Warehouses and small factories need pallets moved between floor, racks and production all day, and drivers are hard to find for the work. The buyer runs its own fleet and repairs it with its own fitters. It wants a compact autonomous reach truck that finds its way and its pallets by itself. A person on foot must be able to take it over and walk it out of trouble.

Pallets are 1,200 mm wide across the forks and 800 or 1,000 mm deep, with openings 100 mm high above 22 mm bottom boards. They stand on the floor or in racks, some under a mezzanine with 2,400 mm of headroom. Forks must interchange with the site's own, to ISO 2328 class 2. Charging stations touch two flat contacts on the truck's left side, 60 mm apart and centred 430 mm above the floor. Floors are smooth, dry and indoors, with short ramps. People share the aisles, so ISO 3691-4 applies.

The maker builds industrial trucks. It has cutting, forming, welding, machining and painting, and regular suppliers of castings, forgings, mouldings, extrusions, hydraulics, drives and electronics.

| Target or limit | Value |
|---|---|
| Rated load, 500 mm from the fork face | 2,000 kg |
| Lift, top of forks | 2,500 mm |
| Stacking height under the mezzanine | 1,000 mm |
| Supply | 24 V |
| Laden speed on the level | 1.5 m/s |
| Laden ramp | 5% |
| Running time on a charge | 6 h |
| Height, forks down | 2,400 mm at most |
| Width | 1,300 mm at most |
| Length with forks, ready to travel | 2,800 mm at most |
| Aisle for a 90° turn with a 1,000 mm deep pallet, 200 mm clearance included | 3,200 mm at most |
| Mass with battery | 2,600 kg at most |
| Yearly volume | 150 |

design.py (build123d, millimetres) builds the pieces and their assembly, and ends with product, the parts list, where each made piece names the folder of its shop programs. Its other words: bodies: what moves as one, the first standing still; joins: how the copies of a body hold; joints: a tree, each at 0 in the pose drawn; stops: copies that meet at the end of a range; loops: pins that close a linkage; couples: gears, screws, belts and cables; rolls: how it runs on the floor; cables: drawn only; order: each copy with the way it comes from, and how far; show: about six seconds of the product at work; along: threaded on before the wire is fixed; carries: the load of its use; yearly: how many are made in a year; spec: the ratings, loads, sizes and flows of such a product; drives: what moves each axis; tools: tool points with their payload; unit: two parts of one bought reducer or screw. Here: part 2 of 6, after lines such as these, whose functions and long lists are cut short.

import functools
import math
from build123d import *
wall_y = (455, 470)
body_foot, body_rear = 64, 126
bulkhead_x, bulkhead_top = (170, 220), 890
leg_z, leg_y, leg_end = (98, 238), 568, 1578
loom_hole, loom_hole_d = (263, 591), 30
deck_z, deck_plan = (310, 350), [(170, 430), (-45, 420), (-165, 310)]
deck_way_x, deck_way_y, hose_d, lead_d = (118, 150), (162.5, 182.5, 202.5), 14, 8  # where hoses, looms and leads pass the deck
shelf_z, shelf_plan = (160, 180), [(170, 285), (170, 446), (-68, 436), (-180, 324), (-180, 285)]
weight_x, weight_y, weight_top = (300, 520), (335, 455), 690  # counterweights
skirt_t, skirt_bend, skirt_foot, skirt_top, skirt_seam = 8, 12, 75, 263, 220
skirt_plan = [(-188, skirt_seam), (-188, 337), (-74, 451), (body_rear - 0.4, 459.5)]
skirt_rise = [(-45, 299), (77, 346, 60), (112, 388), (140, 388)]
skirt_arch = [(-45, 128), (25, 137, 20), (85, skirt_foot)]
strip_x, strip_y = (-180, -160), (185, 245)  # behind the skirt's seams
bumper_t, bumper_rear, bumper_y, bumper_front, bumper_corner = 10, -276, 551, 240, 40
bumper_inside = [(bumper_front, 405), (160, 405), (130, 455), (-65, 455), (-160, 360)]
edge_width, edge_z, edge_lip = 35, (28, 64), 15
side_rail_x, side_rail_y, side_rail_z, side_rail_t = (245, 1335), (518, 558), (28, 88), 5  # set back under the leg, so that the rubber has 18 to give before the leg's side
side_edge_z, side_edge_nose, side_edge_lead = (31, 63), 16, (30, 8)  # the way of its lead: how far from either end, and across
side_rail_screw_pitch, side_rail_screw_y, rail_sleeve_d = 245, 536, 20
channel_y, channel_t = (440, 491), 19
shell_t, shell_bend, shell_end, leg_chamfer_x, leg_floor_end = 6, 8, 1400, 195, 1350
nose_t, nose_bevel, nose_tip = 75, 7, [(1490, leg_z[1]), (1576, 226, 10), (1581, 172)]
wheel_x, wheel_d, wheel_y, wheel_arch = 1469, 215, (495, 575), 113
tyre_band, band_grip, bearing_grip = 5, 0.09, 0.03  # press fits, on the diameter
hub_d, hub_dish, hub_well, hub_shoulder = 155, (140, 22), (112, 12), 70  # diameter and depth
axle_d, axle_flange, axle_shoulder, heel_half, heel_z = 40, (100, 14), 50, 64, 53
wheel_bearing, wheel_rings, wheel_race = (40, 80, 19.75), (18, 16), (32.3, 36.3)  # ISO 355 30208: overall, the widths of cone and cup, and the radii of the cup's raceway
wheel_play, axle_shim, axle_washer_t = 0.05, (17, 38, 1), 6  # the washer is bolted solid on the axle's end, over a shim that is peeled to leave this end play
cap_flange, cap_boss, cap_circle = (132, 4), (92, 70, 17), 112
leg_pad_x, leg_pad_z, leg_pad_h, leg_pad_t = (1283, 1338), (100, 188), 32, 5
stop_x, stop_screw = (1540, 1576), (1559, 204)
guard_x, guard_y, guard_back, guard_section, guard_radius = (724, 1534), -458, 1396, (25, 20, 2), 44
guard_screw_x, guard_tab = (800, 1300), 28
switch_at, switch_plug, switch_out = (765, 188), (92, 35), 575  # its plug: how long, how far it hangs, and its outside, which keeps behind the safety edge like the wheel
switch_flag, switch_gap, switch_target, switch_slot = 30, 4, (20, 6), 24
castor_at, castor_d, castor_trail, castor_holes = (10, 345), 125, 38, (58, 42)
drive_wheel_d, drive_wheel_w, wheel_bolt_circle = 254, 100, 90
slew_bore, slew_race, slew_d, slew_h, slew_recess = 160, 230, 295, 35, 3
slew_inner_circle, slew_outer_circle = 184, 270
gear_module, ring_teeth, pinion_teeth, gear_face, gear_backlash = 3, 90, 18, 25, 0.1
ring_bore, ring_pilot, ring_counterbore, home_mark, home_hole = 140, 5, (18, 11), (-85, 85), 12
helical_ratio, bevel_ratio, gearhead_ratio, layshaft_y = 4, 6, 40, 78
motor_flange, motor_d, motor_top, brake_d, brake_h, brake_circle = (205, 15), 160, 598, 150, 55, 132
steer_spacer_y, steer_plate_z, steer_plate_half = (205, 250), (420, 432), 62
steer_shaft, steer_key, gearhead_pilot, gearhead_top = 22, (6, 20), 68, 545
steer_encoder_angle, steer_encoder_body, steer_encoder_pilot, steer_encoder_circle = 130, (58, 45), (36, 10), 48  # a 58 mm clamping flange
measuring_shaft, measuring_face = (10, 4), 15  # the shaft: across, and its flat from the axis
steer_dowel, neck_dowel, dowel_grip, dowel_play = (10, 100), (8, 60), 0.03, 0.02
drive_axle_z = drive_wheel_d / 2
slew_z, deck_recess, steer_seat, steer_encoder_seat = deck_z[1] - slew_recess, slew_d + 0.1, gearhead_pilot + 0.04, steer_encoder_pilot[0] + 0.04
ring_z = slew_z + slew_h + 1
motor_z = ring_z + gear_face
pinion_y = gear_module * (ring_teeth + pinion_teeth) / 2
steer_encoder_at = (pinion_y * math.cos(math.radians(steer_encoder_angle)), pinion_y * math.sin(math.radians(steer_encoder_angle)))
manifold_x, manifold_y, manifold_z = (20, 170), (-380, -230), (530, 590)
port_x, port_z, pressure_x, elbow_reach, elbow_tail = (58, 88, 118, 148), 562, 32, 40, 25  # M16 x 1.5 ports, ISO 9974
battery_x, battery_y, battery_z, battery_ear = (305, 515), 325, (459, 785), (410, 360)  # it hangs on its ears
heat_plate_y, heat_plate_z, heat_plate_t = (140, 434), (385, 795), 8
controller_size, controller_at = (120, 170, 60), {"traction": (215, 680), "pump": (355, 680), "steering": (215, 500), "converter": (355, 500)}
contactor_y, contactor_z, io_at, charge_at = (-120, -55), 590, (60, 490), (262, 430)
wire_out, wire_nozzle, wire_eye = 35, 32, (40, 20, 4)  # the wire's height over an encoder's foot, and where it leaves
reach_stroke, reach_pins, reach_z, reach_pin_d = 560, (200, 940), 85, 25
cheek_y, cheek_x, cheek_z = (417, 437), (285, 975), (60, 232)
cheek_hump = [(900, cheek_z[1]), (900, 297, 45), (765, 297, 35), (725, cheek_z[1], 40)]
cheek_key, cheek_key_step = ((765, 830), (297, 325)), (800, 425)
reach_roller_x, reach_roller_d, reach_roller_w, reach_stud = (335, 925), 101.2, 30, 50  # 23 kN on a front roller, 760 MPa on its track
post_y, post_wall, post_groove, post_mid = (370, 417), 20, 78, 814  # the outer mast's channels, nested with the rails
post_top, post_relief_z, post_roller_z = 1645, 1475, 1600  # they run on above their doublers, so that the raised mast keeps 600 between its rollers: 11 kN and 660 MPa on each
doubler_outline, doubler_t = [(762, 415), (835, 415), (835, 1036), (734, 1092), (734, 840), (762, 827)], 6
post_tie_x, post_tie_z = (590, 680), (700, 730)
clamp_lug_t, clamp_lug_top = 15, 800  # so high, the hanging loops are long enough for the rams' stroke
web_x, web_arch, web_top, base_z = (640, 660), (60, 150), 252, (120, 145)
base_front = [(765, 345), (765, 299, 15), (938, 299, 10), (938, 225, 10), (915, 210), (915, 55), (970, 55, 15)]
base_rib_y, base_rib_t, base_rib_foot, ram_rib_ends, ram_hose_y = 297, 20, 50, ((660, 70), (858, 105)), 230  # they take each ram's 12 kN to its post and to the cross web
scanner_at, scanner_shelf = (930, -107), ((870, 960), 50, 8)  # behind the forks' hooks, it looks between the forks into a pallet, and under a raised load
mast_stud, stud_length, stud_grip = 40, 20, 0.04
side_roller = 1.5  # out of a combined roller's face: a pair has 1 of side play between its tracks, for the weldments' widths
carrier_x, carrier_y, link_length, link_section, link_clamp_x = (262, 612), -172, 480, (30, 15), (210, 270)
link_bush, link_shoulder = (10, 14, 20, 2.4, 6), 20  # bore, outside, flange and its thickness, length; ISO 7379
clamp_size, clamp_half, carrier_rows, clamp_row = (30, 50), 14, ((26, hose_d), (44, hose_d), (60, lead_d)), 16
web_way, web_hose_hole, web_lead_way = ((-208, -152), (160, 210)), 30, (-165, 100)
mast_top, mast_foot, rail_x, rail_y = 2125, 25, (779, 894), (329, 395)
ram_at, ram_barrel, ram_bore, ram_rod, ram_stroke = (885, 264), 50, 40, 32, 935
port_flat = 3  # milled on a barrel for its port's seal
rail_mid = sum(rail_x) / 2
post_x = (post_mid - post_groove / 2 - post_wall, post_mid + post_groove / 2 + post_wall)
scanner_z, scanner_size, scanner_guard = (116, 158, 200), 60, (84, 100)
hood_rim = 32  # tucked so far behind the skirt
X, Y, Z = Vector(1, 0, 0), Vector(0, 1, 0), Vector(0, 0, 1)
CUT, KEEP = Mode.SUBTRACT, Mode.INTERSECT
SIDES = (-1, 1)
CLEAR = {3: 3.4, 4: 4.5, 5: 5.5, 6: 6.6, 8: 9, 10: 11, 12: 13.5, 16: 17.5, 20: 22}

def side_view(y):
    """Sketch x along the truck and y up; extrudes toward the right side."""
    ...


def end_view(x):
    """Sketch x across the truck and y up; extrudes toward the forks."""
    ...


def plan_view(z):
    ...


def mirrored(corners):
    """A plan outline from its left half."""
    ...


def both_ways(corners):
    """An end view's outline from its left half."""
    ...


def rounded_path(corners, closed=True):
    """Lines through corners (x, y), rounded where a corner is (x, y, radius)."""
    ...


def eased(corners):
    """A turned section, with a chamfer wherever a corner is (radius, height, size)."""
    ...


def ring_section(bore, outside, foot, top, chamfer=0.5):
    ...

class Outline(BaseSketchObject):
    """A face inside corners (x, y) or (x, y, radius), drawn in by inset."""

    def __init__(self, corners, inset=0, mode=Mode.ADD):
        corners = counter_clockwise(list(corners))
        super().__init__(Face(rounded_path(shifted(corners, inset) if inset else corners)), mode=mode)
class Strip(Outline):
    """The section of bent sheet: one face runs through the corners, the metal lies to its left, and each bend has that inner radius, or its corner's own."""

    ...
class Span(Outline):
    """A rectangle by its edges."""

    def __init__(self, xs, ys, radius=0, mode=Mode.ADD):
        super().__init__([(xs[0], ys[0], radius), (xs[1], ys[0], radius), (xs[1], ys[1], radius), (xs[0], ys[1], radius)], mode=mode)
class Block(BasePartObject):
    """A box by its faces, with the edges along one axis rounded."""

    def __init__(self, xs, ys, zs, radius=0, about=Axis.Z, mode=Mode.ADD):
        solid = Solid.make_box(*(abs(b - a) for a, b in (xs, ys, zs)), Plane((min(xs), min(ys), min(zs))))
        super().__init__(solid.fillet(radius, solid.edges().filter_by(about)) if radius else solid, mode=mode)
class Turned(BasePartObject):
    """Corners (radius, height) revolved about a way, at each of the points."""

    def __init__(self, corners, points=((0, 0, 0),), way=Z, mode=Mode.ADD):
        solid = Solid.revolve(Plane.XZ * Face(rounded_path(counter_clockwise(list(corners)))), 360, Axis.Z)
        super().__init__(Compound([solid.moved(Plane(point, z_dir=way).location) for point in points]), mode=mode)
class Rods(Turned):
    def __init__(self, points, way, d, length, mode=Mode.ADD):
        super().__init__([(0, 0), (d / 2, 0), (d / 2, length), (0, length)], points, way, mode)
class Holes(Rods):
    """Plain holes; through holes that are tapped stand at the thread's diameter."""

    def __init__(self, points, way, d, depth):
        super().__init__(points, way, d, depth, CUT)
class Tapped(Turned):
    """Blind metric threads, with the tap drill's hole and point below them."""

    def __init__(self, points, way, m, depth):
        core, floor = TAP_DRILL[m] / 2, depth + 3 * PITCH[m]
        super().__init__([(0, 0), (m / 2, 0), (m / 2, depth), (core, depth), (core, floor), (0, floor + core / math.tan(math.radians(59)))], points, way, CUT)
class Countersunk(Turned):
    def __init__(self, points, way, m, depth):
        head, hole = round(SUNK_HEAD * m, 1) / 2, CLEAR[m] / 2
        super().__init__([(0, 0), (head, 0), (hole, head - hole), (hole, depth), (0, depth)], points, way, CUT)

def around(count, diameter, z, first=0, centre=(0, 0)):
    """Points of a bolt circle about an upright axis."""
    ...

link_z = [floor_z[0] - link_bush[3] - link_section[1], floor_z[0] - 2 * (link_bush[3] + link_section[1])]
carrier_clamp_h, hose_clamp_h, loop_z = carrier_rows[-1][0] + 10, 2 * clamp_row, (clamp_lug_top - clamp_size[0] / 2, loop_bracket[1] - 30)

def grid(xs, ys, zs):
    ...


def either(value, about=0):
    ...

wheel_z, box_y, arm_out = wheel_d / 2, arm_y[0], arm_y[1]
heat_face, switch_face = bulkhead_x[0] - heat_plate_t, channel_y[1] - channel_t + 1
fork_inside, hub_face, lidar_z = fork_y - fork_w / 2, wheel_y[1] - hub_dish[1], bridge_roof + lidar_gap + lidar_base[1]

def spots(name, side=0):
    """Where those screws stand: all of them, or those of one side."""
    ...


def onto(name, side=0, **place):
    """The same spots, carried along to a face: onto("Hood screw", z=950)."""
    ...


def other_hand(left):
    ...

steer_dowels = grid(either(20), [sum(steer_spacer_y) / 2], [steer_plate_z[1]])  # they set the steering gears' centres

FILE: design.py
def make_left_skirt():
    start, end = Vector(*skirt_plan[1]), Vector(*skirt_plan[2])
    corner = Plane(start, x_dir=end - start, z_dir=(end - start).cross(Z))
    flank = Plane(end, x_dir=Vector(*skirt_plan[3]) - end, z_dir=(Vector(*skirt_plan[3]) - end).cross(Z))
    run, level, high = (end - start).length, 12, skirt_rise[-1][1] + 10  # the edges run level through the bends
    on_flank = lambda corners: [(x - end.X, *rest) for x, *rest in corners]
    with BuildPart() as skirt:
        with BuildSketch(plan_view(skirt_foot)):
            Strip(skirt_plan[::-1], skirt_t, skirt_bend)
        extrude(amount=skirt_rise[-1][1] - skirt_foot)
        with BuildSketch(corner):
            Outline([(-120, skirt_top), (level, skirt_top), (run - level, skirt_rise[0][1]), (run - level, high), (-120, high)])
            Outline([(run - 70, skirt_foot), (run - level, skirt_arch[0][1]), (run - level, skirt_foot)])
        extrude(amount=120, both=True, mode=CUT)
        with BuildSketch(flank):
            Outline([(-level - 6, skirt_rise[0][1]), *on_flank(skirt_rise[:3]), (skirt_rise[2][0] - end.X, high), (-level - 6, high)])
        extrude(amount=40, both=True, mode=CUT)
        with BuildSketch(Plane(end + (start - end).normalized() * level, x_dir=corner.x_dir, z_dir=corner.z_dir)):
            Span((0, 2 * level + 4), (skirt_foot, skirt_arch[0][1]))
        extrude(amount=40, both=True, mode=CUT)
        with BuildSketch(flank):
            Outline([(0, skirt_foot), (0, skirt_arch[0][1]), *on_flank(skirt_arch)])
        extrude(amount=40, both=True, mode=CUT)
    return skirt.part


def make_right_skirt():
    return other_hand(make_left_skirt())


def make_skirt_strip():
    with BuildPart() as strip:
        with BuildSketch(end_view(strip_x[0])):
            Span(strip_y, (body_foot, skirt_top - hood_rim - 8))
        extrude(amount=strip_x[1] - strip_x[0])
        Holes(onto("Skirt screw", 1, x=strip_x[0]), X, 10, strip_x[1] - strip_x[0])
        Tapped(onto("Bumper screw", 1, z=body_foot)[:2], Z, 8, 18)
    return strip.part


def make_skirt_panel():
    with BuildPart() as panel:
        with BuildSketch(end_view(skirt_plan[0][0])):
            Span(either(skirt_seam - 1.5), (skirt_foot, skirt_top))
        extrude(amount=skirt_t)
        Countersunk(spots("Skirt screw"), X, 10, skirt_t)
        Holes(spots("Scanner screw"), -X, CLEAR[5], skirt_t)
        Holes([(strip_x[0], 0, scanner_z[1] + 12)], -X, 14, skirt_t)
    return panel.part


def make_bumper_plate():
    with BuildPart() as plate:
        with BuildSketch(plan_view(body_foot - bumper_t)):
            Outline(mirrored([(bumper_rear, bumper_y, bumper_corner), (bumper_front, bumper_y), *bumper_inside]))
        extrude(amount=bumper_t)
        Holes(spots("Bumper screw"), Z, CLEAR[8], bumper_t)
    return plate.part


def make_rear_edge():
    with BuildPart() as edge:
        with BuildSketch(end_view(bumper_front)):
            out, round_ = bumper_y + edge_width, (edge_z[1] - edge_z[0]) / 2 - 1
            Outline([(bumper_y - edge_lip, body_foot - bumper_t), (bumper_y, body_foot - bumper_t), (bumper_y, edge_z[1]), (out, edge_z[1], round_), (out, edge_z[0], round_), (bumper_y - edge_lip, edge_z[0], 6)])
        sweep(path=rounded_path(mirrored([(bumper_front, bumper_y), (bumper_rear, bumper_y, bumper_corner)]), closed=False).moved(Pos(0, 0, body_foot)))
    return edge.part


def make_side_rail():
    """An angle whose upright leg backs the whole of the safety edge."""
    (low, top), (inset, lead) = side_rail_z, side_edge_lead
    with BuildPart() as rail:
        Block(side_rail_x, side_rail_y, side_rail_z)
        Block(side_rail_x, (side_rail_y[0], side_rail_y[1] - side_rail_t), (low, top - side_rail_t), mode=CUT)
        Holes(spots("Side rail screw", 1), Z, CLEAR[6], side_rail_t)
        Holes(grid((side_rail_x[0] + inset, side_rail_x[1] - inset), [side_rail_y[1]], [sum(side_edge_z) / 2]), -Y, lead, side_rail_t)
    return rail.part


def make_rail_sleeve():
    return turned(ring_section(CLEAR[6], rail_sleeve_d, side_rail_z[1], leg_z[0]))


def make_side_edge():
    back, face, (low, high), nose = side_rail_y[1], bumper_y + edge_width, side_edge_z, either(side_edge_nose / 2, sum(side_edge_z) / 2)
    with BuildPart() as edge:
        with BuildSketch(end_view(side_rail_x[0])):
            Outline([(back, low), (back + 8, low, 6), (face, nose[0], 6), (face, nose[1], 6), (back + 8, high, 6), (back, high)])
        extrude(amount=side_rail_x[1] - side_rail_x[0])
    return edge.part


# Legs and load wheels
def make_leg_channel(side):
    """Rolled mast channel, open toward the reach rollers; its taper is left off"""
    back, web, mid = side * channel_y[1], side * (channel_y[1] - channel_t), sum(leg_z) / 2
    with BuildPart() as channel:
        Block((bulkhead_x[1], leg_end), (side * channel_y[0], back), leg_z)
        Block((bulkhead_x[1], leg_end), (side * channel_y[0], web), (leg_z[0] + channel_t, leg_z[1] - channel_t), mode=CUT)
        Holes(onto("Reach stop screw", side, y=back), -side * Y, CLEAR[10], channel_t)
        if side < 0:
            Holes([(switch_at[0], back, switch_at[1])], Y, 18, channel_t)  # M18 x 1, IEC 60947-5-2
            Holes([(loom_hole[0], back, mid)], Y, 19, channel_t)
            Holes(onto("Guard screw", z=leg_z[1]), -Z, 6, channel_t)
    return channel.part


def make_right_channel():
    return make_leg_channel(-1)


def make_left_channel():
    return make_leg_channel(1)


shell_inside = leg_y - shell_t
chamfer_way = Vector(leg_chamfer_x + shell_t - body_rear, shell_inside - wall_y[1]).normalized()
plug_way = Vector(math.cos(math.radians(switch_plug[1])), 0, -math.sin(math.radians(switch_plug[1])))
plug_root = Vector(switch_at[0], 8.5 - switch_out, switch_at[1])
plug_end = plug_root + plug_way * switch_plug[0]
switch_lead = plug_end - plug_way * 8


def make_left_leg_shell():
    flat_end = shell_inside - shell_bend
    with BuildPart() as shell:
        with BuildSketch(end_view(body_rear)):
            Strip([(leg_y, leg_z[0]), (leg_y, leg_z[1]), (wall_y[1], leg_z[1])], shell_t, shell_bend)
        extrude(amount=shell_end - body_rear)
        with BuildSketch():
            Outline([(body_rear, wall_y[1]), (leg_chamfer_x, flat_end - 1), (leg_chamfer_x, leg_y), (body_rear, leg_y)])
            Span((bulkhead_x[1] - 1, shell_end), (wall_y[1], channel_y[1]))
        extrude(amount=leg_z[1], mode=CUT)
        Holes([(wheel_x, leg_y, wheel_z)], -Y, 2 * wheel_arch, shell_t)
    return shell.part


def make_right_leg_shell():
    with BuildPart() as shell:
        add(make_left_leg_shell().mirror(Plane.XZ))
        with BuildSketch(side_view(-shell_inside)):  # the reach switch's plug lies half sunk in it
            SlotCenterPoint(tuple((plug_root + plug_end) / 2)[::2], tuple(plug_end)[::2], switch_slot)
        extrude(amount=shell_t, mode=CUT)
    return shell.part


def make_leg_end_plate():
    """x runs along the leg's chamfer from the side wall."""
    length, top = (shell_inside - wall_y[1]) / chamfer_way.Y, leg_z[1] - shell_t
    with BuildPart() as plate:
        with BuildSketch(side_view(shell_t / 2)):
            Outline([(5, leg_z[0]), (length, leg_z[0]), (length, top - 10), (length - 12, top), (5, top)])
        extrude(amount=shell_t)
    return plate.part


def make_leg_floor():
    with BuildPart() as plate:
        with BuildSketch(plan_view(-shell_t / 2)):
            Span((bulkhead_x[1], leg_floor_end), (channel_y[1], shell_inside))
        extrude(amount=shell_t)
        Holes(onto("Side rail screw", 1, z=-shell_t / 2), Z, 6, shell_t)
    return plate.part


nose_out, nose_crest = channel_y[1] + nose_t, [(shell_end, leg_z[1]), *(corner[:2] for corner in nose_tip[:2])]


def make_nose_blank(side):
    with BuildPart() as nose:
        with BuildSketch(side_view(max(side * channel_y[1], side * nose_out))):
            Outline([(shell_end, nose_tip[-1][1]), (shell_end, leg_z[1]), *nose_tip])
            with Locations((wheel_x, wheel_z)):
                Circle(wheel_arch, mode=CUT)
        extrude(amount=nose_t)
    return nose.part


def make_leg_nose(side):
    crest = [Vector(x, side * nose_out, z) for x, z in nose_crest]
    with BuildPart() as nose:
        add(make_nose_blank(side))
        for start, end in zip(crest, crest[1:]):  # a bevel runs the shell's bend on to the tip
            with BuildSketch(Plane(start, x_dir=Y, z_dir=end - start).offset(-nose_bevel)):
                Outline([(0, 0), (0, -nose_bevel), (-side * nose_bevel, 0)])
            extrude(amount=(end - start).length + 3 * nose_bevel, mode=CUT)
        Countersunk(spots("Reach stop screw", side), -side * Y, 10, nose_t)
    return nose.part


def make_right_nose():
    return make_leg_nose(-1)


def make_left_nose():
    return make_leg_nose(1)


def make_axle_heel():
    """Backs the stub axle under the channel."""
    with BuildPart() as heel:
        with BuildSketch(side_view((channel_y[1] - channel_y[0]) / 2)):
            Outline([(-heel_half, leg_z[0]), (-heel_half / 2, heel_z, 20), (heel_half / 2, heel_z, 20), (heel_half, leg_z[0])])
        extrude(amount=channel_y[1] - channel_y[0])
    return heel.part


def make_leg_pad():
    with BuildPart() as pad:
        with BuildSketch(side_view(leg_pad_t / 2)):
            Span(leg_pad_x, (0, leg_pad_h), 2)
        extrude(amount=leg_pad_t)
    return pad.part


def make_reach_stop():
    half = (channel_y[1] - channel_t - channel_y[0]) / 2
    with BuildPart() as stop:
        with BuildSketch(side_view(half)):
            Span(stop_x, (leg_z[0] + channel_t + 0.5, leg_z[1] - channel_t - 0.5), 3)
        extrude(amount=2 * half)
        Holes([(stop_screw[0], half, stop_screw[1])], -Y, 10, 2 * half)
    return stop.part


guard_z = leg_z[1] + guard_section[1] / 2
guard_line = [(guard_x[0], guard_z), *((guard_x[1] - guard_section[1] / 2, guard_z + rise, guard_radius) for rise in (0, 2 * guard_radius)), (guard_back, guard_z + 2 * guard_radius)]


def make_guard_hook():
    """A bent box tube with open ends."""
    wide, high, wall = guard_section
    with BuildPart() as hook:
        with BuildSketch(end_view(guard_x[0])):
            Span(either(wide / 2, guard_y), either(high / 2, guard_z), 1.5 * wall)
            Span(either(wide / 2 - wall, guard_y), either(high / 2 - wall, guard_z), 0.5 * wall, mode=CUT)
        sweep(path=side_view(guard_y) * rounded_path(guard_line, closed=False))
        Holes(onto("Guard screw", z=leg_z[1]), Z, CLEAR[6], wall)
        Holes(onto("Guard screw", z=leg_z[1] + high), -Z, 11, wall)  # lets the screw's head through
    return hook.part


def make_guard_tab():
    """Runs one wall of the hook on past its end, which is x = 0."""
    wide, _, wall = guard_section
    with BuildPart() as tab:
        with BuildSketch():
            Outline(mirrored([(0, wide / 2), (-guard_tab, wide / 2, 2)]))
        extrude(amount=wall)
    return tab.part


def make_reach_switch():
    """M18 x 1, with an angled M12 plug; z runs into the leg from the plug's axis. It answers to its own coded target, and not to the steel rollers that pass it."""
    with BuildPart() as switch:
        Rods([(0, 0, 0)], Z, 18, -plug_root.Y - switch_face)
        Rods([(0, 0, -8.5)], Z, 22, 20)
        with BuildSketch(plan_view(-plug_root.Y - channel_y[1])):
            RegularPolygon(10, 6, major_radius=False)
        extrude(amount=-4)
        Turned([(0, 0), (7, 0), (7, 50), (8, 50), (8, 62), (7, 62), (7, 66), (8, 66), (8, 80), (6, 84), (6, switch_plug[0]), (0, switch_plug[0])], way=X)
    return switch.part


axle_seat, axle_end = wheel_y[0] + hub_well[1] - channel_y[1], hub_face + wheel_play - axle_shim[2] - channel_y[1]
axle_section = eased([(0, 0), (axle_flange[0] / 2, 0, 1), (axle_flange[0] / 2, axle_flange[1], 1), (axle_shoulder / 2, axle_flange[1]), (axle_shoulder / 2, axle_seat, 0.5),
                      (axle_d / 2, axle_seat), (axle_d / 2, axle_end, 1), (0, axle_end)])
hub_w, hub_floor, hub_bore = wheel_y[1] - wheel_y[0], hub_face - wheel_y[0], (wheel_bearing[1] - bearing_grip) / 2
hub_land = (hub_well[1] + wheel_bearing[2], hub_floor - wheel_bearing[2])
hub_section = eased([(hub_well[0] / 2, 0, 1), (hub_d / 2, 0, 1), (hub_d / 2, hub_w, 1), (hub_dish[0] / 2 + 5, hub_w, 0.5), (hub_dish[0] / 2, hub_floor), (hub_bore, hub_floor, 0.5), (hub_bore, hub_land[1]),
                     (hub_shoulder / 2, hub_land[1]), (hub_shoulder / 2, hub_land[0]), (hub_bore, hub_land[0]), (hub_bore, hub_well[1], 0.5), (hub_well[0] / 2, hub_well[1])])
washer_section = ring_section(CLEAR[16], axle_shoulder, 0, axle_washer_t)
cap_top = cap_flange[1] + cap_boss[2]
cap_section = eased([(hub_shoulder / 2, 0, 0.5), (cap_flange[0] / 2, 0, 0.5), (cap_flange[0] / 2, cap_flange[1], 0.5), (cap_boss[0] / 2, cap_flange[1]), (cap_boss[1] / 2, cap_top, 1), (0, cap_top),
                     (0, cap_top - 3), (20, cap_top - 3), (20, 7), (hub_shoulder / 2, 7)])


def turned(section):
    with BuildPart() as piece:
        Turned(section)
    return piece.part


def make_stub_axle():
    with BuildPart() as axle:
        Turned(axle_section)
        Tapped([(0, 0, axle_end)], -Z, 16, 28)
    return axle.part


def make_wheel_hub():
    with BuildPart() as hub:
        Turned(hub_section)
        Tapped(around(3, cap_circle, hub_floor), -Z, 6, 11)
    return hub.part


def make_bearing_cup():
    """Its back is z = 0."""
    outside, width = wheel_bearing[1] / 2, wheel_rings[1]
    return turned(eased([(wheel_race[0], 0), (outside, 0, 1), (outside, width), (wheel_race[1], width)]))


def make_bearing_cone():
    """With its rollers and cage, as it stands in the cup."""
    bore, (_, _, back), (width, cup) = axle_d / 2, wheel_bearing, wheel_rings
    on_race = lambda z: (wheel_race[0] + (wheel_race[1] - wheel_race[0]) * z / cup - 0.05, z)
    return turned(eased([(bore, back - width), (bore + 4.5, back - width), on_race(2), on_race(cup - 1), (bore + 8.5, back - 2), (bore + 8.5, back), (bore, back, 1)]))


def make_axle_shim():
    bore, outside, thick = axle_shim
    return turned([(bore / 2, 0), (outside / 2, 0), (outside / 2, thick), (bore / 2, thick)])


def make_axle_washer():
    return turned(washer_section)


def make_hub_cap():
    with BuildPart() as cap:
        Turned(cap_section)
        Holes(around(3, cap_circle, 0), Z, CLEAR[6], cap_flange[1])
    return cap.part


def make_tyre_band():
    return turned(ring_section(hub_d - band_grip, hub_d + 2 * tyre_band, 0, hub_w))


def make_tyre(bore, outside, width):
    return turned([(bore / 2, 0), (outside / 2, 0, 7), (outside / 2, width, 7), (bore / 2, width)])


def make_inner_ring(bore, outside, width):
    return turned([(bore / 2, 0), (bore / 2 + 0.16 * (outside - bore), 0), (bore / 2 + 0.16 * (outside - bore), width), (bore / 2, width)])


def make_outer_ring(bore, outside, width):
    """With its balls and seals, which lie below the ring's faces."""
    inside, rim = bore / 2 + 0.16 * (outside - bore) + 0.05, outside / 2 - 0.13 * (outside - bore)
    return turned([(inside, 0.3), (rim, 0.3), (rim, 0), (outside / 2, 0), (outside / 2, width), (rim, width), (rim, width - 0.3), (inside, width - 0.3)])


def make_castor_plate():
    """Its spring, set to 30 kg so that the weight stays on the drive wheel, is not drawn"""
    with BuildPart() as plate:
        Block(either(castor_holes[0] + 11), either(castor_holes[1] + 12), (shelf_z[0] - 5, shelf_z[0]), 8)
        Turned([(0, 133), (14, 133), (14, 138), (9, 138), (9, 149), (31, 149), (31, shelf_z[0] - 5), (0, shelf_z[0] - 5)])
        Holes(grid(either(castor_holes[0]), either(castor_holes[1]), [shelf_z[0]]), -Z, CLEAR[8], 5)
    return plate.part


def make_castor_fork():
    axle = (-castor_trail, castor_d / 2)
    with BuildPart() as fork:
        with BuildSketch(side_view(29)):
            Outline([(60, 145), (-40, 145), (axle[0] - 26, axle[1] - 16, 16), (axle[0] + 14, axle[1] - 20, 16), (60, 112, 20)])
        extrude(amount=58)
        Block((-80, 70), either(24), (0, 138.1), mode=CUT)
        Rods([(0, 0, 138.1)], Z, 76, 10.8)
        Holes([(0, 0, 130)], Z, 18.1, 20)
        Rods([(axle[0], -44, axle[1])], Y, 12, 83)
        with BuildSketch(side_view(-29), side_view(39)):
            with Locations(axle):
                RegularPolygon(9.5, 6, major_radius=False)
        extrude(amount=10)
    return fork.part


def make_castor_wheel():
    return turned([(6.05, -23.9), (16, -23.9), (16, -10), (46, -10), (48, -19), (castor_d / 2, -19, 6), (castor_d / 2, 19, 6), (48, 19), (46, 10), (16, 10), (16, 23.9), (6.05, 23.9)])


# Drive and steering
class SpurGear(BaseSketchObject):
    """20 degree involute teeth, the first on the x axis."""

    def __init__(self, teeth, mode=Mode.ADD):
        pitch, pressure, involute = gear_module * teeth / 2, math.radians(20), lambda a: math.tan(a) - a
        base, root, tip = pitch * math.cos(pressure), pitch - 1.25 * gear_module, pitch + gear_module
        half = lambda r: (math.pi * gear_module / 2 - gear_backlash) / (2 * pitch) + involute(pressure) - involute(math.acos(min(1, base / r)))
        start, edges = max(base, root), []
        for k in range(teeth):
            at = lambda r, side, k=k: Vector(r, 0).rotate(Axis.Z, 360 * k / teeth + side * math.degrees(half(r)))
            for side in SIDES:
                edges.append(Edge.make_three_point_arc(*(at(r, side) for r in (start, (start + tip) / 2, tip))))
                if start > root:
                    edges.append(Edge.make_line(at(root, side), at(start, side)))
            edges.append(Edge.make_three_point_arc(at(tip, -1), at(tip, 0), at(tip, 1)))
            edges.append(Edge.make_three_point_arc(at(root, 1), at(root, 0).rotate(Axis.Z, 180 / teeth), at(root, -1, k + 1)))
        super().__init__(Face(Wire(edges)), mode=mode)


pilot_r = slew_bore / 2 - 0.04
ring_blank = eased([(ring_bore / 2, -ring_pilot, 0.5), (pilot_r, -ring_pilot, 0.5), (pilot_r, 0), (gear_module * (ring_teeth + 2) / 2, 0),
                    (gear_module * (ring_teeth + 2) / 2, gear_face), (ring_bore / 2, gear_face, 0.5)])
pinion_blank = eased([(steer_shaft / 2, 0, 0.5), (gear_module * (pinion_teeth + 2) / 2, 0), (gear_module * (pinion_teeth + 2) / 2, gear_face), (steer_shaft / 2, gear_face, 0.5)])
keyway_to = steer_shaft / 2 + 2.8  # DIN 6885, 6 x 6
neck_z, chamber_z = slew_z + 1, (264, 300)
pinion_r = layshaft_y / (1 + helical_ratio)
neck_dowel_at = (slew_inner_circle / 2, 0, neck_z - 10)  # clocks slewing ring and ring gear on the gearbox


def make_ring_gear():
    with BuildPart() as gear:
        with BuildSketch(plan_view(-ring_pilot)):
            SpurGear(ring_teeth)
        extrude(amount=gear_face + ring_pilot)
        Turned(ring_blank, mode=KEEP)
        Holes(onto("Ring gear screw", z=0), Z, CLEAR[10], gear_face)
        Holes(onto("Ring gear screw", z=gear_face), -Z, *ring_counterbore)
        Holes(onto("Motor bolt", z=0), Z, 10, gear_face)
        Holes([(*neck_dowel_at[:2], 0)], Z, neck_dowel[0] + 0.1, gear_face)
        Holes([(*home_mark, 0)], Z, home_hole, gear_face)
    return gear.part


def make_steering_pinion():
    with BuildPart() as gear:
        with BuildSketch():
            SpurGear(pinion_teeth)
        extrude(amount=gear_face)
        Turned(pinion_blank, mode=KEEP)
        Block((0, keyway_to), either(steer_key[0] / 2), (0, gear_face), mode=CUT)
    return gear.part


def make_steering_key():
    with BuildPart() as key:
        Block((keyway_to - 0.3 - steer_key[0], keyway_to - 0.3), either(steer_key[0] / 2), either(steer_key[1] / 2, gear_face / 2))
    return key.part


def make_slewing_outer_ring():
    with BuildPart() as ring:
        Turned(ring_section(slew_race + 0.1, slew_d, slew_z, slew_z + slew_h - 11, 1))
        Holes(spots("Slewing screw"), -Z, CLEAR[10], slew_h)
    return ring.part


def make_slewing_inner_ring():
    with BuildPart() as ring:
        Turned(ring_section(slew_bore, slew_race, neck_z, ring_z, 1))
        Holes(onto("Ring gear screw", z=neck_z), Z, CLEAR[10], slew_h)
        Holes([neck_dowel_at], Z, neck_dowel[0] + 0.2, neck_dowel[1])
    return ring.part


def make_gearbox_housing():
    gear_r = layshaft_y - pinion_r
    with BuildPart() as housing:
        Turned([(0, 256), (66, 256), (66, 300), (90, 314), (105, 314, 3), (105, neck_z), (slew_bore / 2 - 0.05, neck_z), (slew_bore / 2 - 0.05, neck_z + 5), (slew_bore / 2 - 1.05, neck_z + 6), (0, neck_z + 6)])
        Rods([(0, layshaft_y, 256)], Z, 2 * gear_r + 14, 51)
        with BuildSketch(side_view(132)):
            Outline([(-42, 260), (-80, 170, 100), (-80, 47, 78), (80, 47, 78), (80, 170, 100), (42, 260)])
        extrude(amount=76)
        Turned([(0, 0), (40, 0), (48, 28), (0, 28)], [(0, 28, drive_axle_z)], Y)
        Holes([(0, layshaft_y, chamber_z[0])], Z, 2 * gear_r + 3, chamber_z[1] - chamber_z[0])
        Holes([(0, 0, chamber_z[0])], Z, 40, 100)
        Holes([(0, layshaft_y, 180)], Z, 30.1, 124)
        Holes([(0, 62, drive_axle_z)], Y, 140, 56)
        Holes([(0, 26, drive_axle_z)], Y, 50.1, 101)
        Holes(onto("Ring gear screw", z=neck_z), -Z, 10, 29)
        Holes([neck_dowel_at], Z, neck_dowel[0] - dowel_grip, neck_z - neck_dowel_at[2])
    return housing.part


def make_gearbox_pinion():
    return turned(ring_section(20, 2 * pinion_r - 0.2, chamber_z[0] + 3, chamber_z[1] - 3))


def make_gearbox_layshaft():
    """Helical wheel above, spiral bevel pinion below."""
    gear_r, low, high = layshaft_y - pinion_r - 0.1, chamber_z[0] + 0.1, chamber_z[1] - 0.1
    return turned([(0, 168), (7, 168), (11, 192), (15, 196), (15, low), (24, low), (24, low + 3), (gear_r, low + 3), (gear_r, high - 3), (24, high - 3), (24, high), (15, high), (15, 303), (0, 303)])


def make_gearbox_output():
    """Wheel flange, shaft and crown wheel; z runs across the truck."""
    with BuildPart() as shaft:
        Turned([(0, -8), (29.95, -8), (29.95, 8), (60, 8), (60, 26), (25, 26), (25, 62.1), (32, 62.1), (32, 92), (41, 85.4), (64, 89.3), (64, 104), (32, 110), (32, 117.9), (25, 117.9), (25, 126), (0, 126)])
        Holes(around(5, wheel_bolt_circle, 8), Z, 12, 18)
    return shaft.part


def make_drive_wheel_centre():
    half = drive_wheel_w / 2
    with BuildPart() as centre:
        Turned([(30, -8), (92, -8, 8), (96, -half), (105, -half), (105, half), (96, half), (92, 8, 8), (30, 8)])
        Holes(around(5, wheel_bolt_circle, -8), Z, CLEAR[12], 16)
    return centre.part


def make_motor_housing():
    flange_top, inside = motor_z + motor_flange[1], motor_d / 2 - 8
    with BuildPart() as housing:
        Turned([(12.55, motor_z - 4), (ring_bore / 2 - 1.05, motor_z - 4), (ring_bore / 2 - 0.05, motor_z - 3), (ring_bore / 2 - 0.05, motor_z), (motor_flange[0] / 2, motor_z), (motor_flange[0] / 2, flange_top),
                (motor_d / 2, flange_top), (motor_d / 2, motor_top, 4), (12.55, motor_top), (12.55, motor_top - 22), (inside, motor_top - 22), (inside, flange_top + 5), (12.55, flange_top + 5)])
        Block((-104, -inside - 2), either(24), (motor_top - 80, motor_top - 10), 5, Axis.X)
        Holes(onto("Motor bolt", z=motor_z), Z, CLEAR[10], motor_flange[1])
        Holes(onto("Brake screw", z=motor_top), -Z, 6, 14)
    return housing.part


core_z = (motor_z + 48, motor_top - 50)


def make_motor_stator():
    low, high = core_z
    return turned([(42, low), (46, low), (46, low - 22, 6), (66, low - 22, 6), (66, low), (motor_d / 2 - 8, low), (motor_d / 2 - 8, high), (66, high), (66, high + 22, 6), (46, high + 22, 6), (46, high), (42, high)])

def make_motor_rotor():
    low, high, end = motor_z + motor_flange[1] + 5.1, motor_top - 22.1, motor_top + brake_h + 12
    return turned([(0, chamber_z[0] + 3), (9, chamber_z[0] + 3), (10, chamber_z[0] + 4), (10, chamber_z[1] - 3), (12.5, chamber_z[1] - 3), (12.5, low), (17, low), (17, core_z[0]), (41.6, core_z[0]), (41.6, core_z[1]),
                   (17, core_z[1]), (17, high), (12.5, high), (12.5, motor_top + 20), (5, motor_top + 20), (5, end), (0, end)])


def make_drive_brake():
    top = motor_top + brake_h
    with BuildPart() as brake:
        Turned([(12.6, motor_top), (brake_d / 2, motor_top), (brake_d / 2, motor_top + 6), (brake_d / 2 - 2, motor_top + 6), (brake_d / 2 - 2, motor_top + 18), (brake_d / 2, motor_top + 18), (brake_d / 2, top), (12.6, top)])
        Holes(spots("Brake screw"), -Z, CLEAR[6], brake_h)
        Holes(onto("Encoder screw", z=top), -Z, 3, 8)
    return brake.part


def make_drive_encoder():
    with BuildPart() as encoder:
        Turned(ring_section(10.1, 56, motor_top + brake_h, motor_top + brake_h + 16, 1))
        Holes(spots("Encoder screw"), -Z, CLEAR[3], 16)
    return encoder.part


def make_steering_spacer():
    with BuildPart() as spacer:
        Block(either(steer_plate_half), steer_spacer_y, (deck_z[1], steer_plate_z[0]))
        Holes(onto("Steering plate bolt", z=deck_z[1]), Z, CLEAR[10], steer_plate_z[0] - deck_z[1])
        Holes(steer_dowels, -Z, steer_dowel[0] + dowel_play, steer_dowel[1])
    return spacer.part


def make_steering_plate(stock=0):
    """With so much stock across its two seats."""
    thick, half = steer_plate_z[1] - steer_plate_z[0], steer_plate_half
    ear_x, ear_y = steer_encoder_at[0] - 34, steer_encoder_at[1] + 34
    with BuildPart() as plate:
        with BuildSketch(plan_view(steer_plate_z[0])):
            Outline([(half, 100, 5), (half, steer_spacer_y[1], 5), (-half, steer_spacer_y[1], 5), (-half, ear_y, 20), (ear_x, ear_y, 30), (ear_x, 100, 20), (home_mark[0] - 16, 55, 5), (-40, 55)])
            Circle(motor_flange[0] / 2 + 4, mode=CUT)
            with Locations((0, pinion_y)):
                Circle((steer_seat - stock) / 2, mode=CUT)
            with Locations(steer_encoder_at):
                Circle((steer_encoder_seat - stock) / 2, mode=CUT)
        extrude(amount=thick)
        Holes(spots("Steering plate bolt"), -Z, CLEAR[10], thick)
        Holes(onto("Gearhead screw", z=steer_plate_z[1]), -Z, 6, thick)
        Holes(spots("Steering encoder screw"), Z, CLEAR[4], thick)
        Holes([(*home_mark, steer_plate_z[1])], -Z, 12, thick)  # M12 x 1, IEC 60947-5-2
        Holes(steer_dowels, -Z, steer_dowel[0] + dowel_play, thick)
    return plate.part


def make_home_switch():
    with BuildPart() as switch:
        Rods([(*home_mark, motor_z + 2)], Z, 12, 50)
        with BuildSketch(plan_view(steer_plate_z[1])):
            with Locations(home_mark):
                RegularPolygon(8.5, 6, major_radius=False)
        extrude(amount=4)
    return switch.part


def make_steering_encoder():
    """Tells the safety side the wheel's angle from the ring gear itself, apart from the servo and its gearhead."""
    (d, high), (pilot, deep), foot = steer_encoder_body, steer_encoder_pilot, steer_plate_z[1]
    bore = measuring_shaft[0] / 2 + 0.05
    with BuildPart() as case:
        Turned(eased([(bore, foot - deep), (pilot / 2, foot - deep, 0.5), (pilot / 2, foot), (d / 2, foot), (d / 2, foot + high, 3), (0, foot + high),
                      (0, foot + 24.1), (12.05, foot + 24.1), (12.05, foot + 11.9), (bore, foot + 11.9)]), [(*steer_encoder_at, 0)])
        Rods([(*steer_encoder_at, foot + high - 14)], Y, 14, d / 2 + 14)  # its M12 plug
        Holes(onto("Steering encoder screw", z=foot), Z, 4, 10)
    return case.part


measuring_z = ring_z + (gear_face - measuring_face) / 2


def make_measuring_shaft():
    r, flat, foot = measuring_shaft[0] / 2, measuring_shaft[1], steer_plate_z[1] - measuring_z
    with BuildPart() as shaft:
        Turned(eased([(0, 0), (r, 0, 0.5), (r, foot + 12), (12, foot + 12), (12, foot + 24), (0, foot + 24)]))
        Block((flat, r), either(r), (0, measuring_face), mode=CUT)
    return shaft.part


def make_measuring_pinion():
    r, flat = measuring_shaft[0] / 2 - dowel_grip / 2, measuring_shaft[1]
    with BuildPart() as gear:
        with BuildSketch():
            SpurGear(pinion_teeth)
        extrude(amount=measuring_face)
        with BuildSketch():
            Circle(r)
            Span((flat, r + 1), either(r), mode=CUT)
        extrude(amount=measuring_face, mode=CUT)
    return gear.part


def make_gearhead_case():
    foot = steer_plate_z[1]
    with BuildPart() as case:
        Block(either(55), either(45, pinion_y), (foot, foot + 12), 6)
        Turned([(0, foot - 8), (gearhead_pilot / 2, foot - 8), (gearhead_pilot / 2, foot), (40, foot), (40, gearhead_top - 25), (0, gearhead_top - 25)], [(0, pinion_y, 0)])
        Block(either(40), either(40, pinion_y), (gearhead_top - 25, gearhead_top), 5)
        Turned([(0, foot - 8), (15.05, foot - 8), (15.05, foot + 20), (30, foot + 20), (30, foot + 60), (12.05, foot + 60), (12.05, gearhead_top), (0, gearhead_top)], [(0, pinion_y, 0)], mode=CUT)
        Holes(spots("Gearhead screw"), -Z, CLEAR[6], 12)
        Holes(onto("Servo screw", z=gearhead_top), -Z, 5, 14)
    return case.part


def make_gearhead_output():
    """Planet carrier and shaft, from the pinion's underside."""
    foot = steer_plate_z[1] - ring_z
    with BuildPart() as shaft:
        Turned(eased([(0, 0.5), (steer_shaft / 2, 0.5, 0.5), (steer_shaft / 2, gear_face), (15, gear_face), (15, foot + 20.1), (29.5, foot + 20.1), (29.5, foot + 59.9), (0, foot + 59.9)]))
        add(make_steering_key(), mode=CUT)
        Holes([(0, 0, 0)], Z, 8, 22)
    return shaft.part


def make_gearhead_input():
    return turned(ring_section(14, 24, steer_plate_z[1] + 60.5, gearhead_top - 2))


def make_servo_case():
    with BuildPart() as case:
        Block(either(40), either(40, pinion_y), (gearhead_top, gearhead_top + 10), 5)
        Turned([(0, 10), (38, 10), (38, 100, 3), (32, 100), (32, 128, 4), (0, 128)], [(0, pinion_y, gearhead_top)])
        Block((-52, -30), either(14, pinion_y), (gearhead_top + 72, gearhead_top + 96), 3, Axis.X)
        Turned([(0, 0), (7.05, 0), (7.05, 20), (22, 20), (22, 88), (7.05, 88), (7.05, 110), (0, 110)], [(0, pinion_y, gearhead_top)], mode=CUT)
        Holes(spots("Servo screw"), -Z, CLEAR[5], 10)
    return case.part


def make_servo_rotor():
    return turned([(r, gearhead_top + z) for r, z in [(0, -30), (7, -30), (7, 20.1), (21.5, 20.1), (21.5, 87.9), (7, 87.9), (7, 108), (0, 108)]])


# Power unit, battery and controllers: bought units
pump_at = (90, sum(manifold_y) / 2)
valve_y, pump_motor_top = [pump_at[1] + 30 * k for k in range(-2, 3)], 738
manifold_ports = grid((*port_x, pressure_x), [manifold_y[1]], [port_z])


def make_manifold():
    with BuildPart() as block:
        Block(manifold_x, manifold_y, manifold_z)
        Holes(onto("Power unit bolt", x=manifold_x[1]), -X, 10, 25)
        Holes(manifold_ports, -Y, 16, 14)
    return block.part


def make_oil_tank():
    with BuildPart() as tank:
        Block((-95, 165), either(92, pump_at[1]), (deck_z[1] + 10, manifold_z[0]), 25)
        Rods([(-70, pump_at[1] - 67, manifold_z[0])], Z, 30, 12)  # filler and breather
        Block((-92, 162), either(89, pump_at[1]), (deck_z[1] + 13, manifold_z[0] - 3), 22, mode=CUT)
        Holes([(*pump_at, manifold_z[0])], -Z, 110, 3)
    return tank.part


def make_gear_pump():
    with BuildPart() as pump:
        Block(either(42, pump_at[0]), either(32, pump_at[1]), (manifold_z[0] - 85, manifold_z[0]), 18)
        Turned([(0, 0), (28, 0), (28, 30), (10, 30), (10, 75), (0, 75)], [(*pump_at, manifold_z[0] - 160)])
    return pump.part


def make_pump_motor():
    with BuildPart() as motor:
        Turned([(0, manifold_z[1]), (62.5, manifold_z[1]), (62.5, pump_motor_top - 12, 6), (40, pump_motor_top - 12), (40, pump_motor_top, 4), (0, pump_motor_top)], [(*pump_at, 0)])
        Rods(grid(either(18, pump_at[0]), [pump_at[1] + 52], [pump_motor_top - 35]), Y, 10, 24)
    return motor.part


def make_solenoid_valve():
    return turned([(0, 0), (11, 0), (11, 10), (14, 10), (14, 60, 3), (8, 60), (8, 68), (0, 68)])


def make_hose_elbow():
    """A banjo with its seal on z = 0; the hose's crimped end points along x."""
    with BuildPart() as elbow:
        Turned([(0, -12), (8, -12), (8, 0), (11, 0), (11, elbow_reach + 11), (0, elbow_reach + 11)])
        with BuildSketch(plan_view(elbow_reach + 11)):
            RegularPolygon(9.5, 6, major_radius=False)
        extrude(amount=6)
        Rods([(0, 0, elbow_reach)], X, 18, elbow_tail)
        Holes([(0, 0, -12)], Z, 9, elbow_reach + 16)
        Holes([(0, 0, elbow_reach)], X, 8, elbow_tail)
    return elbow.part


def make_pressure_sensor():
    with BuildPart() as sensor:
        Turned([(0, -12), (8, -12), (8, 0), (9.5, 0), (9.5, 42), (6, 42), (6, 54), (0, 54)])
        with BuildSketch():
            RegularPolygon(11, 6, major_radius=False)
        extrude(amount=10)
    return sensor.part


def make_heat_plate():
    with BuildPart() as plate:
        with BuildSketch(end_view(heat_face)):
            Span(heat_plate_y, heat_plate_z, 8)
        extrude(amount=heat_plate_t)
        Holes(spots("Heat plate screw"), X, CLEAR[8], heat_plate_t)
        Holes(onto("Controller screw", x=heat_face), X, 5, heat_plate_t)
    return plate.part


def make_controller():
    """On its heat spreader, with five power studs and a signal socket; x = 0 is the plate's face."""
    wide, high, deep = controller_size
    with BuildPart() as controller:
        Block((-5, 0), either(wide / 2), either(high / 2), 6, Axis.X)
        Block((18 - deep, -5), either(wide / 2 - 3), either(high / 2 - 16), 10, Axis.X)
        Rods(grid([18 - deep], (-44, -22, 0, 22, 44), [40]), -X, 14, 14)
        Block((-deep, 18 - deep), either(32), (-52, -26), 4, Axis.X)
        Holes([(-5, 50 * k, 77 * k) for k in SIDES], X, CLEAR[5], 5)
    return controller.part


def make_io_module():
    with BuildPart() as module:
        Block((-4, 0), either(25), either(58), 5, Axis.X)
        Block((-42, 0), either(55), either(38), 6, Axis.X)
        Holes(grid([-4], [0], either(48)), X, CLEAR[6], 4)
    return module.part


def make_switchgear(deep):
    """A contactor or a fuse holder on a foot with two screws."""
    with BuildPart() as gear:
        Block((-4, 0), either(25), either(58), 5, Axis.X)
        Block((-deep, -4), either(23), either(38), 6, Axis.X)
        Rods(grid([-deep], [0], either(22)), -X, 12, 14)
        Holes(grid([-4], [0], either(48)), X, CLEAR[6], 4)
    return gear.part


def make_charge_plate():
    with BuildPart() as plate:
        Block(either(35, charge_at[0]), (wall_y[1], wall_y[1] + 15), either(80, charge_at[1]), 6, Axis.Y)
        Holes(spots("Charge plate screw"), -Y, CLEAR[6], 15)
    return plate.part


def make_charge_contact():
    with BuildPart() as contact:
        Block(either(28), (0, 5), either(19), 4, Axis.Y)
    return contact.part


cell_size, battery_wall = (174, 54, 207), 10
battery_top, plug_x = battery_z[1], (310, 368)
cell_foot, stack_x, stack_y = battery_z[0] + battery_wall, either(cell_size[0] / 2, sum(battery_x) / 2), either(4 * cell_size[1] + 7)
manager_z = (cell_foot + cell_size[2] + 6, cell_foot + cell_size[2] + 36)


def make_battery_case():
    with BuildPart() as case:
        Block(battery_x, either(battery_y), battery_z, 12)
        Block(either(40, battery_ear[0]), either(battery_ear[1] + 25), (weight_top, weight_top + 10), 8)
        Block((battery_x[0] + battery_wall, battery_x[1] - battery_wall), either(battery_y - battery_wall), (cell_foot, battery_top - 4), 4, mode=CUT)
        Block(*((low - 4, high + 4) for low, high in (stack_x, stack_y)), (cell_foot, manager_z[1] + 4))  # the cage that clamps the cells
        Block(stack_x, stack_y, (cell_foot, manager_z[1]), mode=CUT)
        Block((stack_x[0] - 4, stack_x[1] + 4), stack_y, (cell_foot + 40, manager_z[0] - 46), mode=CUT)
        Block(either(55, sum(battery_x) / 2), either(stack_y[1] - 30), (manager_z[1], manager_z[1] + 4), 10, mode=CUT)
        Holes(spots("Battery screw"), -Z, CLEAR[10], 10)
        Holes([(sum(plug_x) / 2, -70, battery_top)], -Z, 40, 4)
    return case.part


def make_battery_cell():
    with BuildPart() as cell:
        Block(either(cell_size[0] / 2), either(cell_size[1] / 2), (0, cell_size[2]), 4)
        Rods(grid(either(61), [0], [cell_size[2]]), Z, 16, 6)
    return cell.part


def make_battery_manager():
    with BuildPart() as manager:
        Block(stack_x, stack_y, manager_z, 6)
    return manager.part


def make_battery_plug():
    with BuildPart() as plug:
        Block(plug_x, either(45, -70), (battery_top, battery_top + 42), 5, Axis.X)
    return plug.part


def make_draw_wire_encoder():
    """Its foot on z = 0, its wire leaving along x."""
    with BuildPart() as encoder:
        Block(either(24), either(48), (0, 5), 5)
        Block(either(24), either(30), (5, 60), 8, Axis.Y)
        Rods([(0, 0, wire_out)], X, 10, wire_nozzle)
        Holes(grid([0], either(40), [0]), Z, CLEAR[5], 5)
    return encoder.part


# Reach carriage and outer mast
leg_mid = sum(leg_z) / 2


def make_reach_cheek():
    with BuildPart() as cheek:
        with BuildSketch(side_view(cheek_y[1])):
            Outline([(cheek_x[0], cheek_z[0], 20), (cheek_x[1], cheek_z[0], 30), (cheek_x[1], cheek_z[1], 30), *cheek_hump, (cheek_x[0], cheek_z[1], 20)])
        extrude(amount=cheek_y[1] - cheek_y[0])
        Holes(grid(reach_roller_x, [cheek_y[0]], [leg_mid]), Y, reach_stud, cheek_y[1] - cheek_y[0])
    return cheek.part


def make_key_blank():
    with BuildPart() as key:
        with BuildSketch(side_view(cheek_y[1])):
            Span(*cheek_key, 2)
        extrude(amount=cheek_y[1] - cheek_y[0])
    return key.part


def make_cheek_key():
    with BuildPart() as key:
        add(make_key_blank())
        Block((cheek_key[0][0], cheek_key_step[0]), (cheek_key_step[1], cheek_y[1]), cheek_key[1], mode=CUT)
    return key.part


def make_switch_flag():
    """Holds the target before the reach switch when the mast is home"""
    thick = switch_face - switch_gap - switch_target[1] - cheek_y[1]
    with BuildPart() as flag:
        Block(either(switch_flag / 2), (-thick, 0), either(switch_flag / 2))
        Tapped([(0, -thick, 0)], Y, 4, 12)
    return flag.part


def make_switch_target():
    """Its face is z = 0."""
    d, thick = switch_target
    with BuildPart() as target:
        Rods([(0, 0, 0)], -Z, d, thick)
        Countersunk([(0, 0, 0)], -Z, 4, thick)
    return target.part


def make_mast_post(side):
    """Rolled mast channel. Its front flange lies in the rail's outer groove, and is cut away at the top for the roller and for the inner mast's way in."""
    back, web = side * post_y[1], side * (post_y[1] - post_wall)
    with BuildPart() as post:
        Block(post_x, (side * post_y[0], back), (mast_foot, post_top))
        Block(either(post_groove / 2, post_mid), (side * post_y[0], web), (mast_foot, post_top), mode=CUT)
        Block((post_mid, post_x[1]), (side * post_y[0], web), (post_relief_z, post_top), mode=CUT)
        Holes([(rail_mid, back, post_roller_z)], -side * Y, mast_stud, post_wall)
    return post.part


def make_right_post():
    return make_mast_post(-1)


def make_left_post():
    return make_mast_post(1)


def make_post_doubler():
    """Backs the post where the tie meets it and where the raised mast's foot roller bears."""
    with BuildPart() as doubler:
        with BuildSketch(side_view(post_y[1] + doubler_t)):
            Outline(doubler_outline)
        extrude(amount=doubler_t)
    return doubler.part


ram_port_y = ram_at[1] - ram_barrel / 2 + port_flat
ram_hose_ways = grid([web_x[0]], either(ram_hose_y), [base_z[0] - 20])


def make_cross_web():
    with BuildPart() as web:
        with BuildSketch(end_view(web_x[0])):
            Outline(both_ways([(*web_arch, 25), (web_arch[0], cheek_z[0]), (cheek_y[0], cheek_z[0]), (cheek_y[0], web_top, 20)]))
            with Locations([way[1:] for way in ram_hose_ways]):
                Circle(web_hose_hole / 2, mode=CUT)
            with Locations(web_lead_way):
                Circle(web_hose_hole / 2, mode=CUT)
            Span(*web_way, 10, mode=CUT)
        extrude(amount=web_x[1] - web_x[0])
        Tapped(onto("Mast encoder screw", x=web_x[1]), -X, 5, 13)
    return web.part


web_ways = {(column, row): Vector(web_x[0], sum(web_way[0]) / 2 + column * clamp_half, link_z[1] - carrier_rows[row][0]) for column in SIDES for row in (0, 1)}


def make_web_grommet():
    """Split; it grips the lift hose, the looms and the mast encoder's lead where they leave the carrier."""
    with BuildPart() as grommet:
        for xs, lip in (((web_x[0] - 3, web_x[0]), 3), (web_x, 0), ((web_x[1], web_x[1] + 3), 1.5)):
            Block(xs, *((low - lip, high + lip) for low, high in web_way), 10 + lip, Axis.X)
        for way, point in web_ways.items():
            Holes([point - X * 3], X, lead_d if way == (-1, 1) else hose_d, 30)
    return grommet.part


def make_base_plate():
    thick = base_z[1] - base_z[0]
    with BuildPart() as base:
        with BuildSketch(plan_view(base_z[0])):
            Outline(mirrored([(web_x[1], cheek_y[0]), (post_x[0], cheek_y[0]), (post_x[0], post_y[0] - 10), *base_front]))
            Span(either(scanner_size / 2 + 5, scanner_at[0]), either(scanner_shelf[1] + 2, scanner_at[1]), mode=CUT)
        extrude(amount=thick)
        Holes(onto("Ram foot screw", z=base_z[0]), Z, 8, thick)
        Holes(grid([ram_at[0]], either(ram_at[1]), [base_z[0]]), Z, ram_barrel + 1, thick)
    return base.part


def make_ram_rib():
    (rear, rear_z), (front, front_z) = ram_rib_ends
    with BuildPart() as rib:
        with BuildSketch(side_view(base_rib_y)):
            Outline([(rear, base_z[0]), (rear, rear_z), (post_x[0] - base_rib_t, base_rib_foot), (post_x[0] + base_rib_t, base_rib_foot), (front, front_z), (front, base_z[0])])
        extrude(amount=base_rib_t)
    return rib.part


def make_post_rib():
    with BuildPart() as rib:
        Block((post_x[0] - base_rib_t, post_x[0]), (base_rib_y, cheek_y[0]), (base_rib_foot, base_z[0]))
    return rib.part


def make_scanner_shelf():
    xs, half, thick = scanner_shelf
    with BuildPart() as shelf:
        with BuildSketch(plan_view(base_z[1])):
            Span(xs, either(half, scanner_at[1]), 6)
        extrude(amount=thick)
        Holes(onto("Fork scanner screw", z=base_z[1]), Z, 5, thick)
    return shelf.part


def make_post_tie():
    """Holds the posts from spreading."""
    with BuildPart() as tie:
        with BuildSketch(plan_view(post_tie_z[0])):
            Outline(mirrored([(post_tie_x[0], post_y[1], 90), (post_x[0], post_y[1]), (post_x[0], post_y[0]), (post_tie_x[1], post_y[0], 12)]))
        extrude(amount=post_tie_z[1] - post_tie_z[0])
    return tie.part


def make_clamp_lug():
    """Stands on the post tie, and carries the fixed end of a hanging loop."""
    with BuildPart() as lug:
        Block((post_tie_x[1] - clamp_lug_t, post_tie_x[1]), either(clamp_size[1] / 2), (post_tie_z[1], clamp_lug_top))
        Holes([(post_tie_x[1], 0, loop_z[0])], -X, 8, clamp_lug_t)
    return lug.part


def make_carrier_link():
    """Bushed at x = 0, and tapped for the next pivot at its far end."""
    wide, thick = link_section
    with BuildPart() as link:
        Block((-wide / 2, link_length + wide / 2), either(wide / 2), (0, thick))
        Holes([(0, 0, 0)], Z, link_bush[1], thick)
        Holes(grid((*link_clamp_x, link_length), [0], [0]), Z, 8, thick)
    return link.part


def make_carrier_lug():
    wide, thick = link_section
    with BuildPart() as lug:
        with BuildSketch(plan_view(link_z[0])):
            Outline([(web_x[0], carrier_y - wide), (web_x[0], carrier_y + wide), *((carrier_x[1] - wide / 2, carrier_y + side * wide / 2, 10) for side in SIDES[::-1])])
        extrude(amount=thick)
        Holes([(carrier_x[1], carrier_y, link_z[0])], Z, link_bush[1], thick)
    return lug.part


def make_flanged_bush(bore, d, flange, thick, length):
    return turned([(bore / 2 + 0.03, -length), (d / 2 + 0.02, -length), (d / 2 + 0.02, 0), (flange / 2, 0), (flange / 2, thick), (bore / 2 + 0.03, thick)])


def make_shoulder_screw():
    """ISO 7379; its shoulder seats on z = 0."""
    r = link_bush[0] / 2
    with BuildPart() as screw:
        Turned(eased([(0, -13), (4, -13, 0.5), (4, 0), (r, 0), (r, link_shoulder), (8, link_shoulder), (8, link_shoulder + 7, 0.7), (0, link_shoulder + 7)]))
        with BuildSketch(plan_view(link_shoulder + 7)):
            RegularPolygon(2.5, 6, major_radius=False)
        extrude(amount=-4, mode=CUT)
    return screw.part


def make_twin_clamp(rows, high):
    """DIN 3015-3, on one middle screw; the hoses run along x."""
    long, wide = clamp_size
    with BuildPart() as clamp:
        Block(either(long / 2), either(wide / 2), (0, high), 3)
        for z, d in rows:
            Holes(grid([-long / 2], either(clamp_half), [z]), X, d, long)
        Holes([(0, 0, 0)], Z, CLEAR[8], high)
    return clamp.part


def make_roller_stud(stud, gap, width, spigot=None):
    """The fixed part of a combined roller: its stud in the plate below z = 0, and its side roller standing out of its face."""
    d, length, bevel = spigot or (stud, stud_length, 1)
    r, race, face = (d + stud_grip) / 2, stud / 2 + 5, gap + width
    return turned(eased([(0, -length), (r, -length, bevel), (r, 0), (race + 3, 0), (race + 3, gap - 0.1), (race, gap - 0.1), (race, face), (12, face), (10, face + side_roller), (0, face + side_roller)]))


def make_roller_ring(stud, d, gap, width):
    return turned(ring_section(stud + 10.1, d, gap, gap + width))


def make_reach_barrel():
    """x = 0 at its pin."""
    closed = reach_pins[1] - reach_pins[0]
    with BuildPart() as barrel:
        Rods([(0, -15.5, 0)], Y, 50, 31)
        Turned([(0, 20), (14, 20), (14, 29), (30, 29, 3), (30, closed - 45, 3), (15.05, closed - 45), (15.05, 95 + reach_stroke), (25, 95 + reach_stroke), (25, 45), (0, 45)], way=X)
        Rods(grid((60, 110, closed - 75), [-27], [0]), -Y, 24, 18)
        Rods([(110, -38, 0)], X, 12, closed - 185)
        Holes([(0, -16, 0)], Y, reach_pin_d, 32)
    return barrel.part
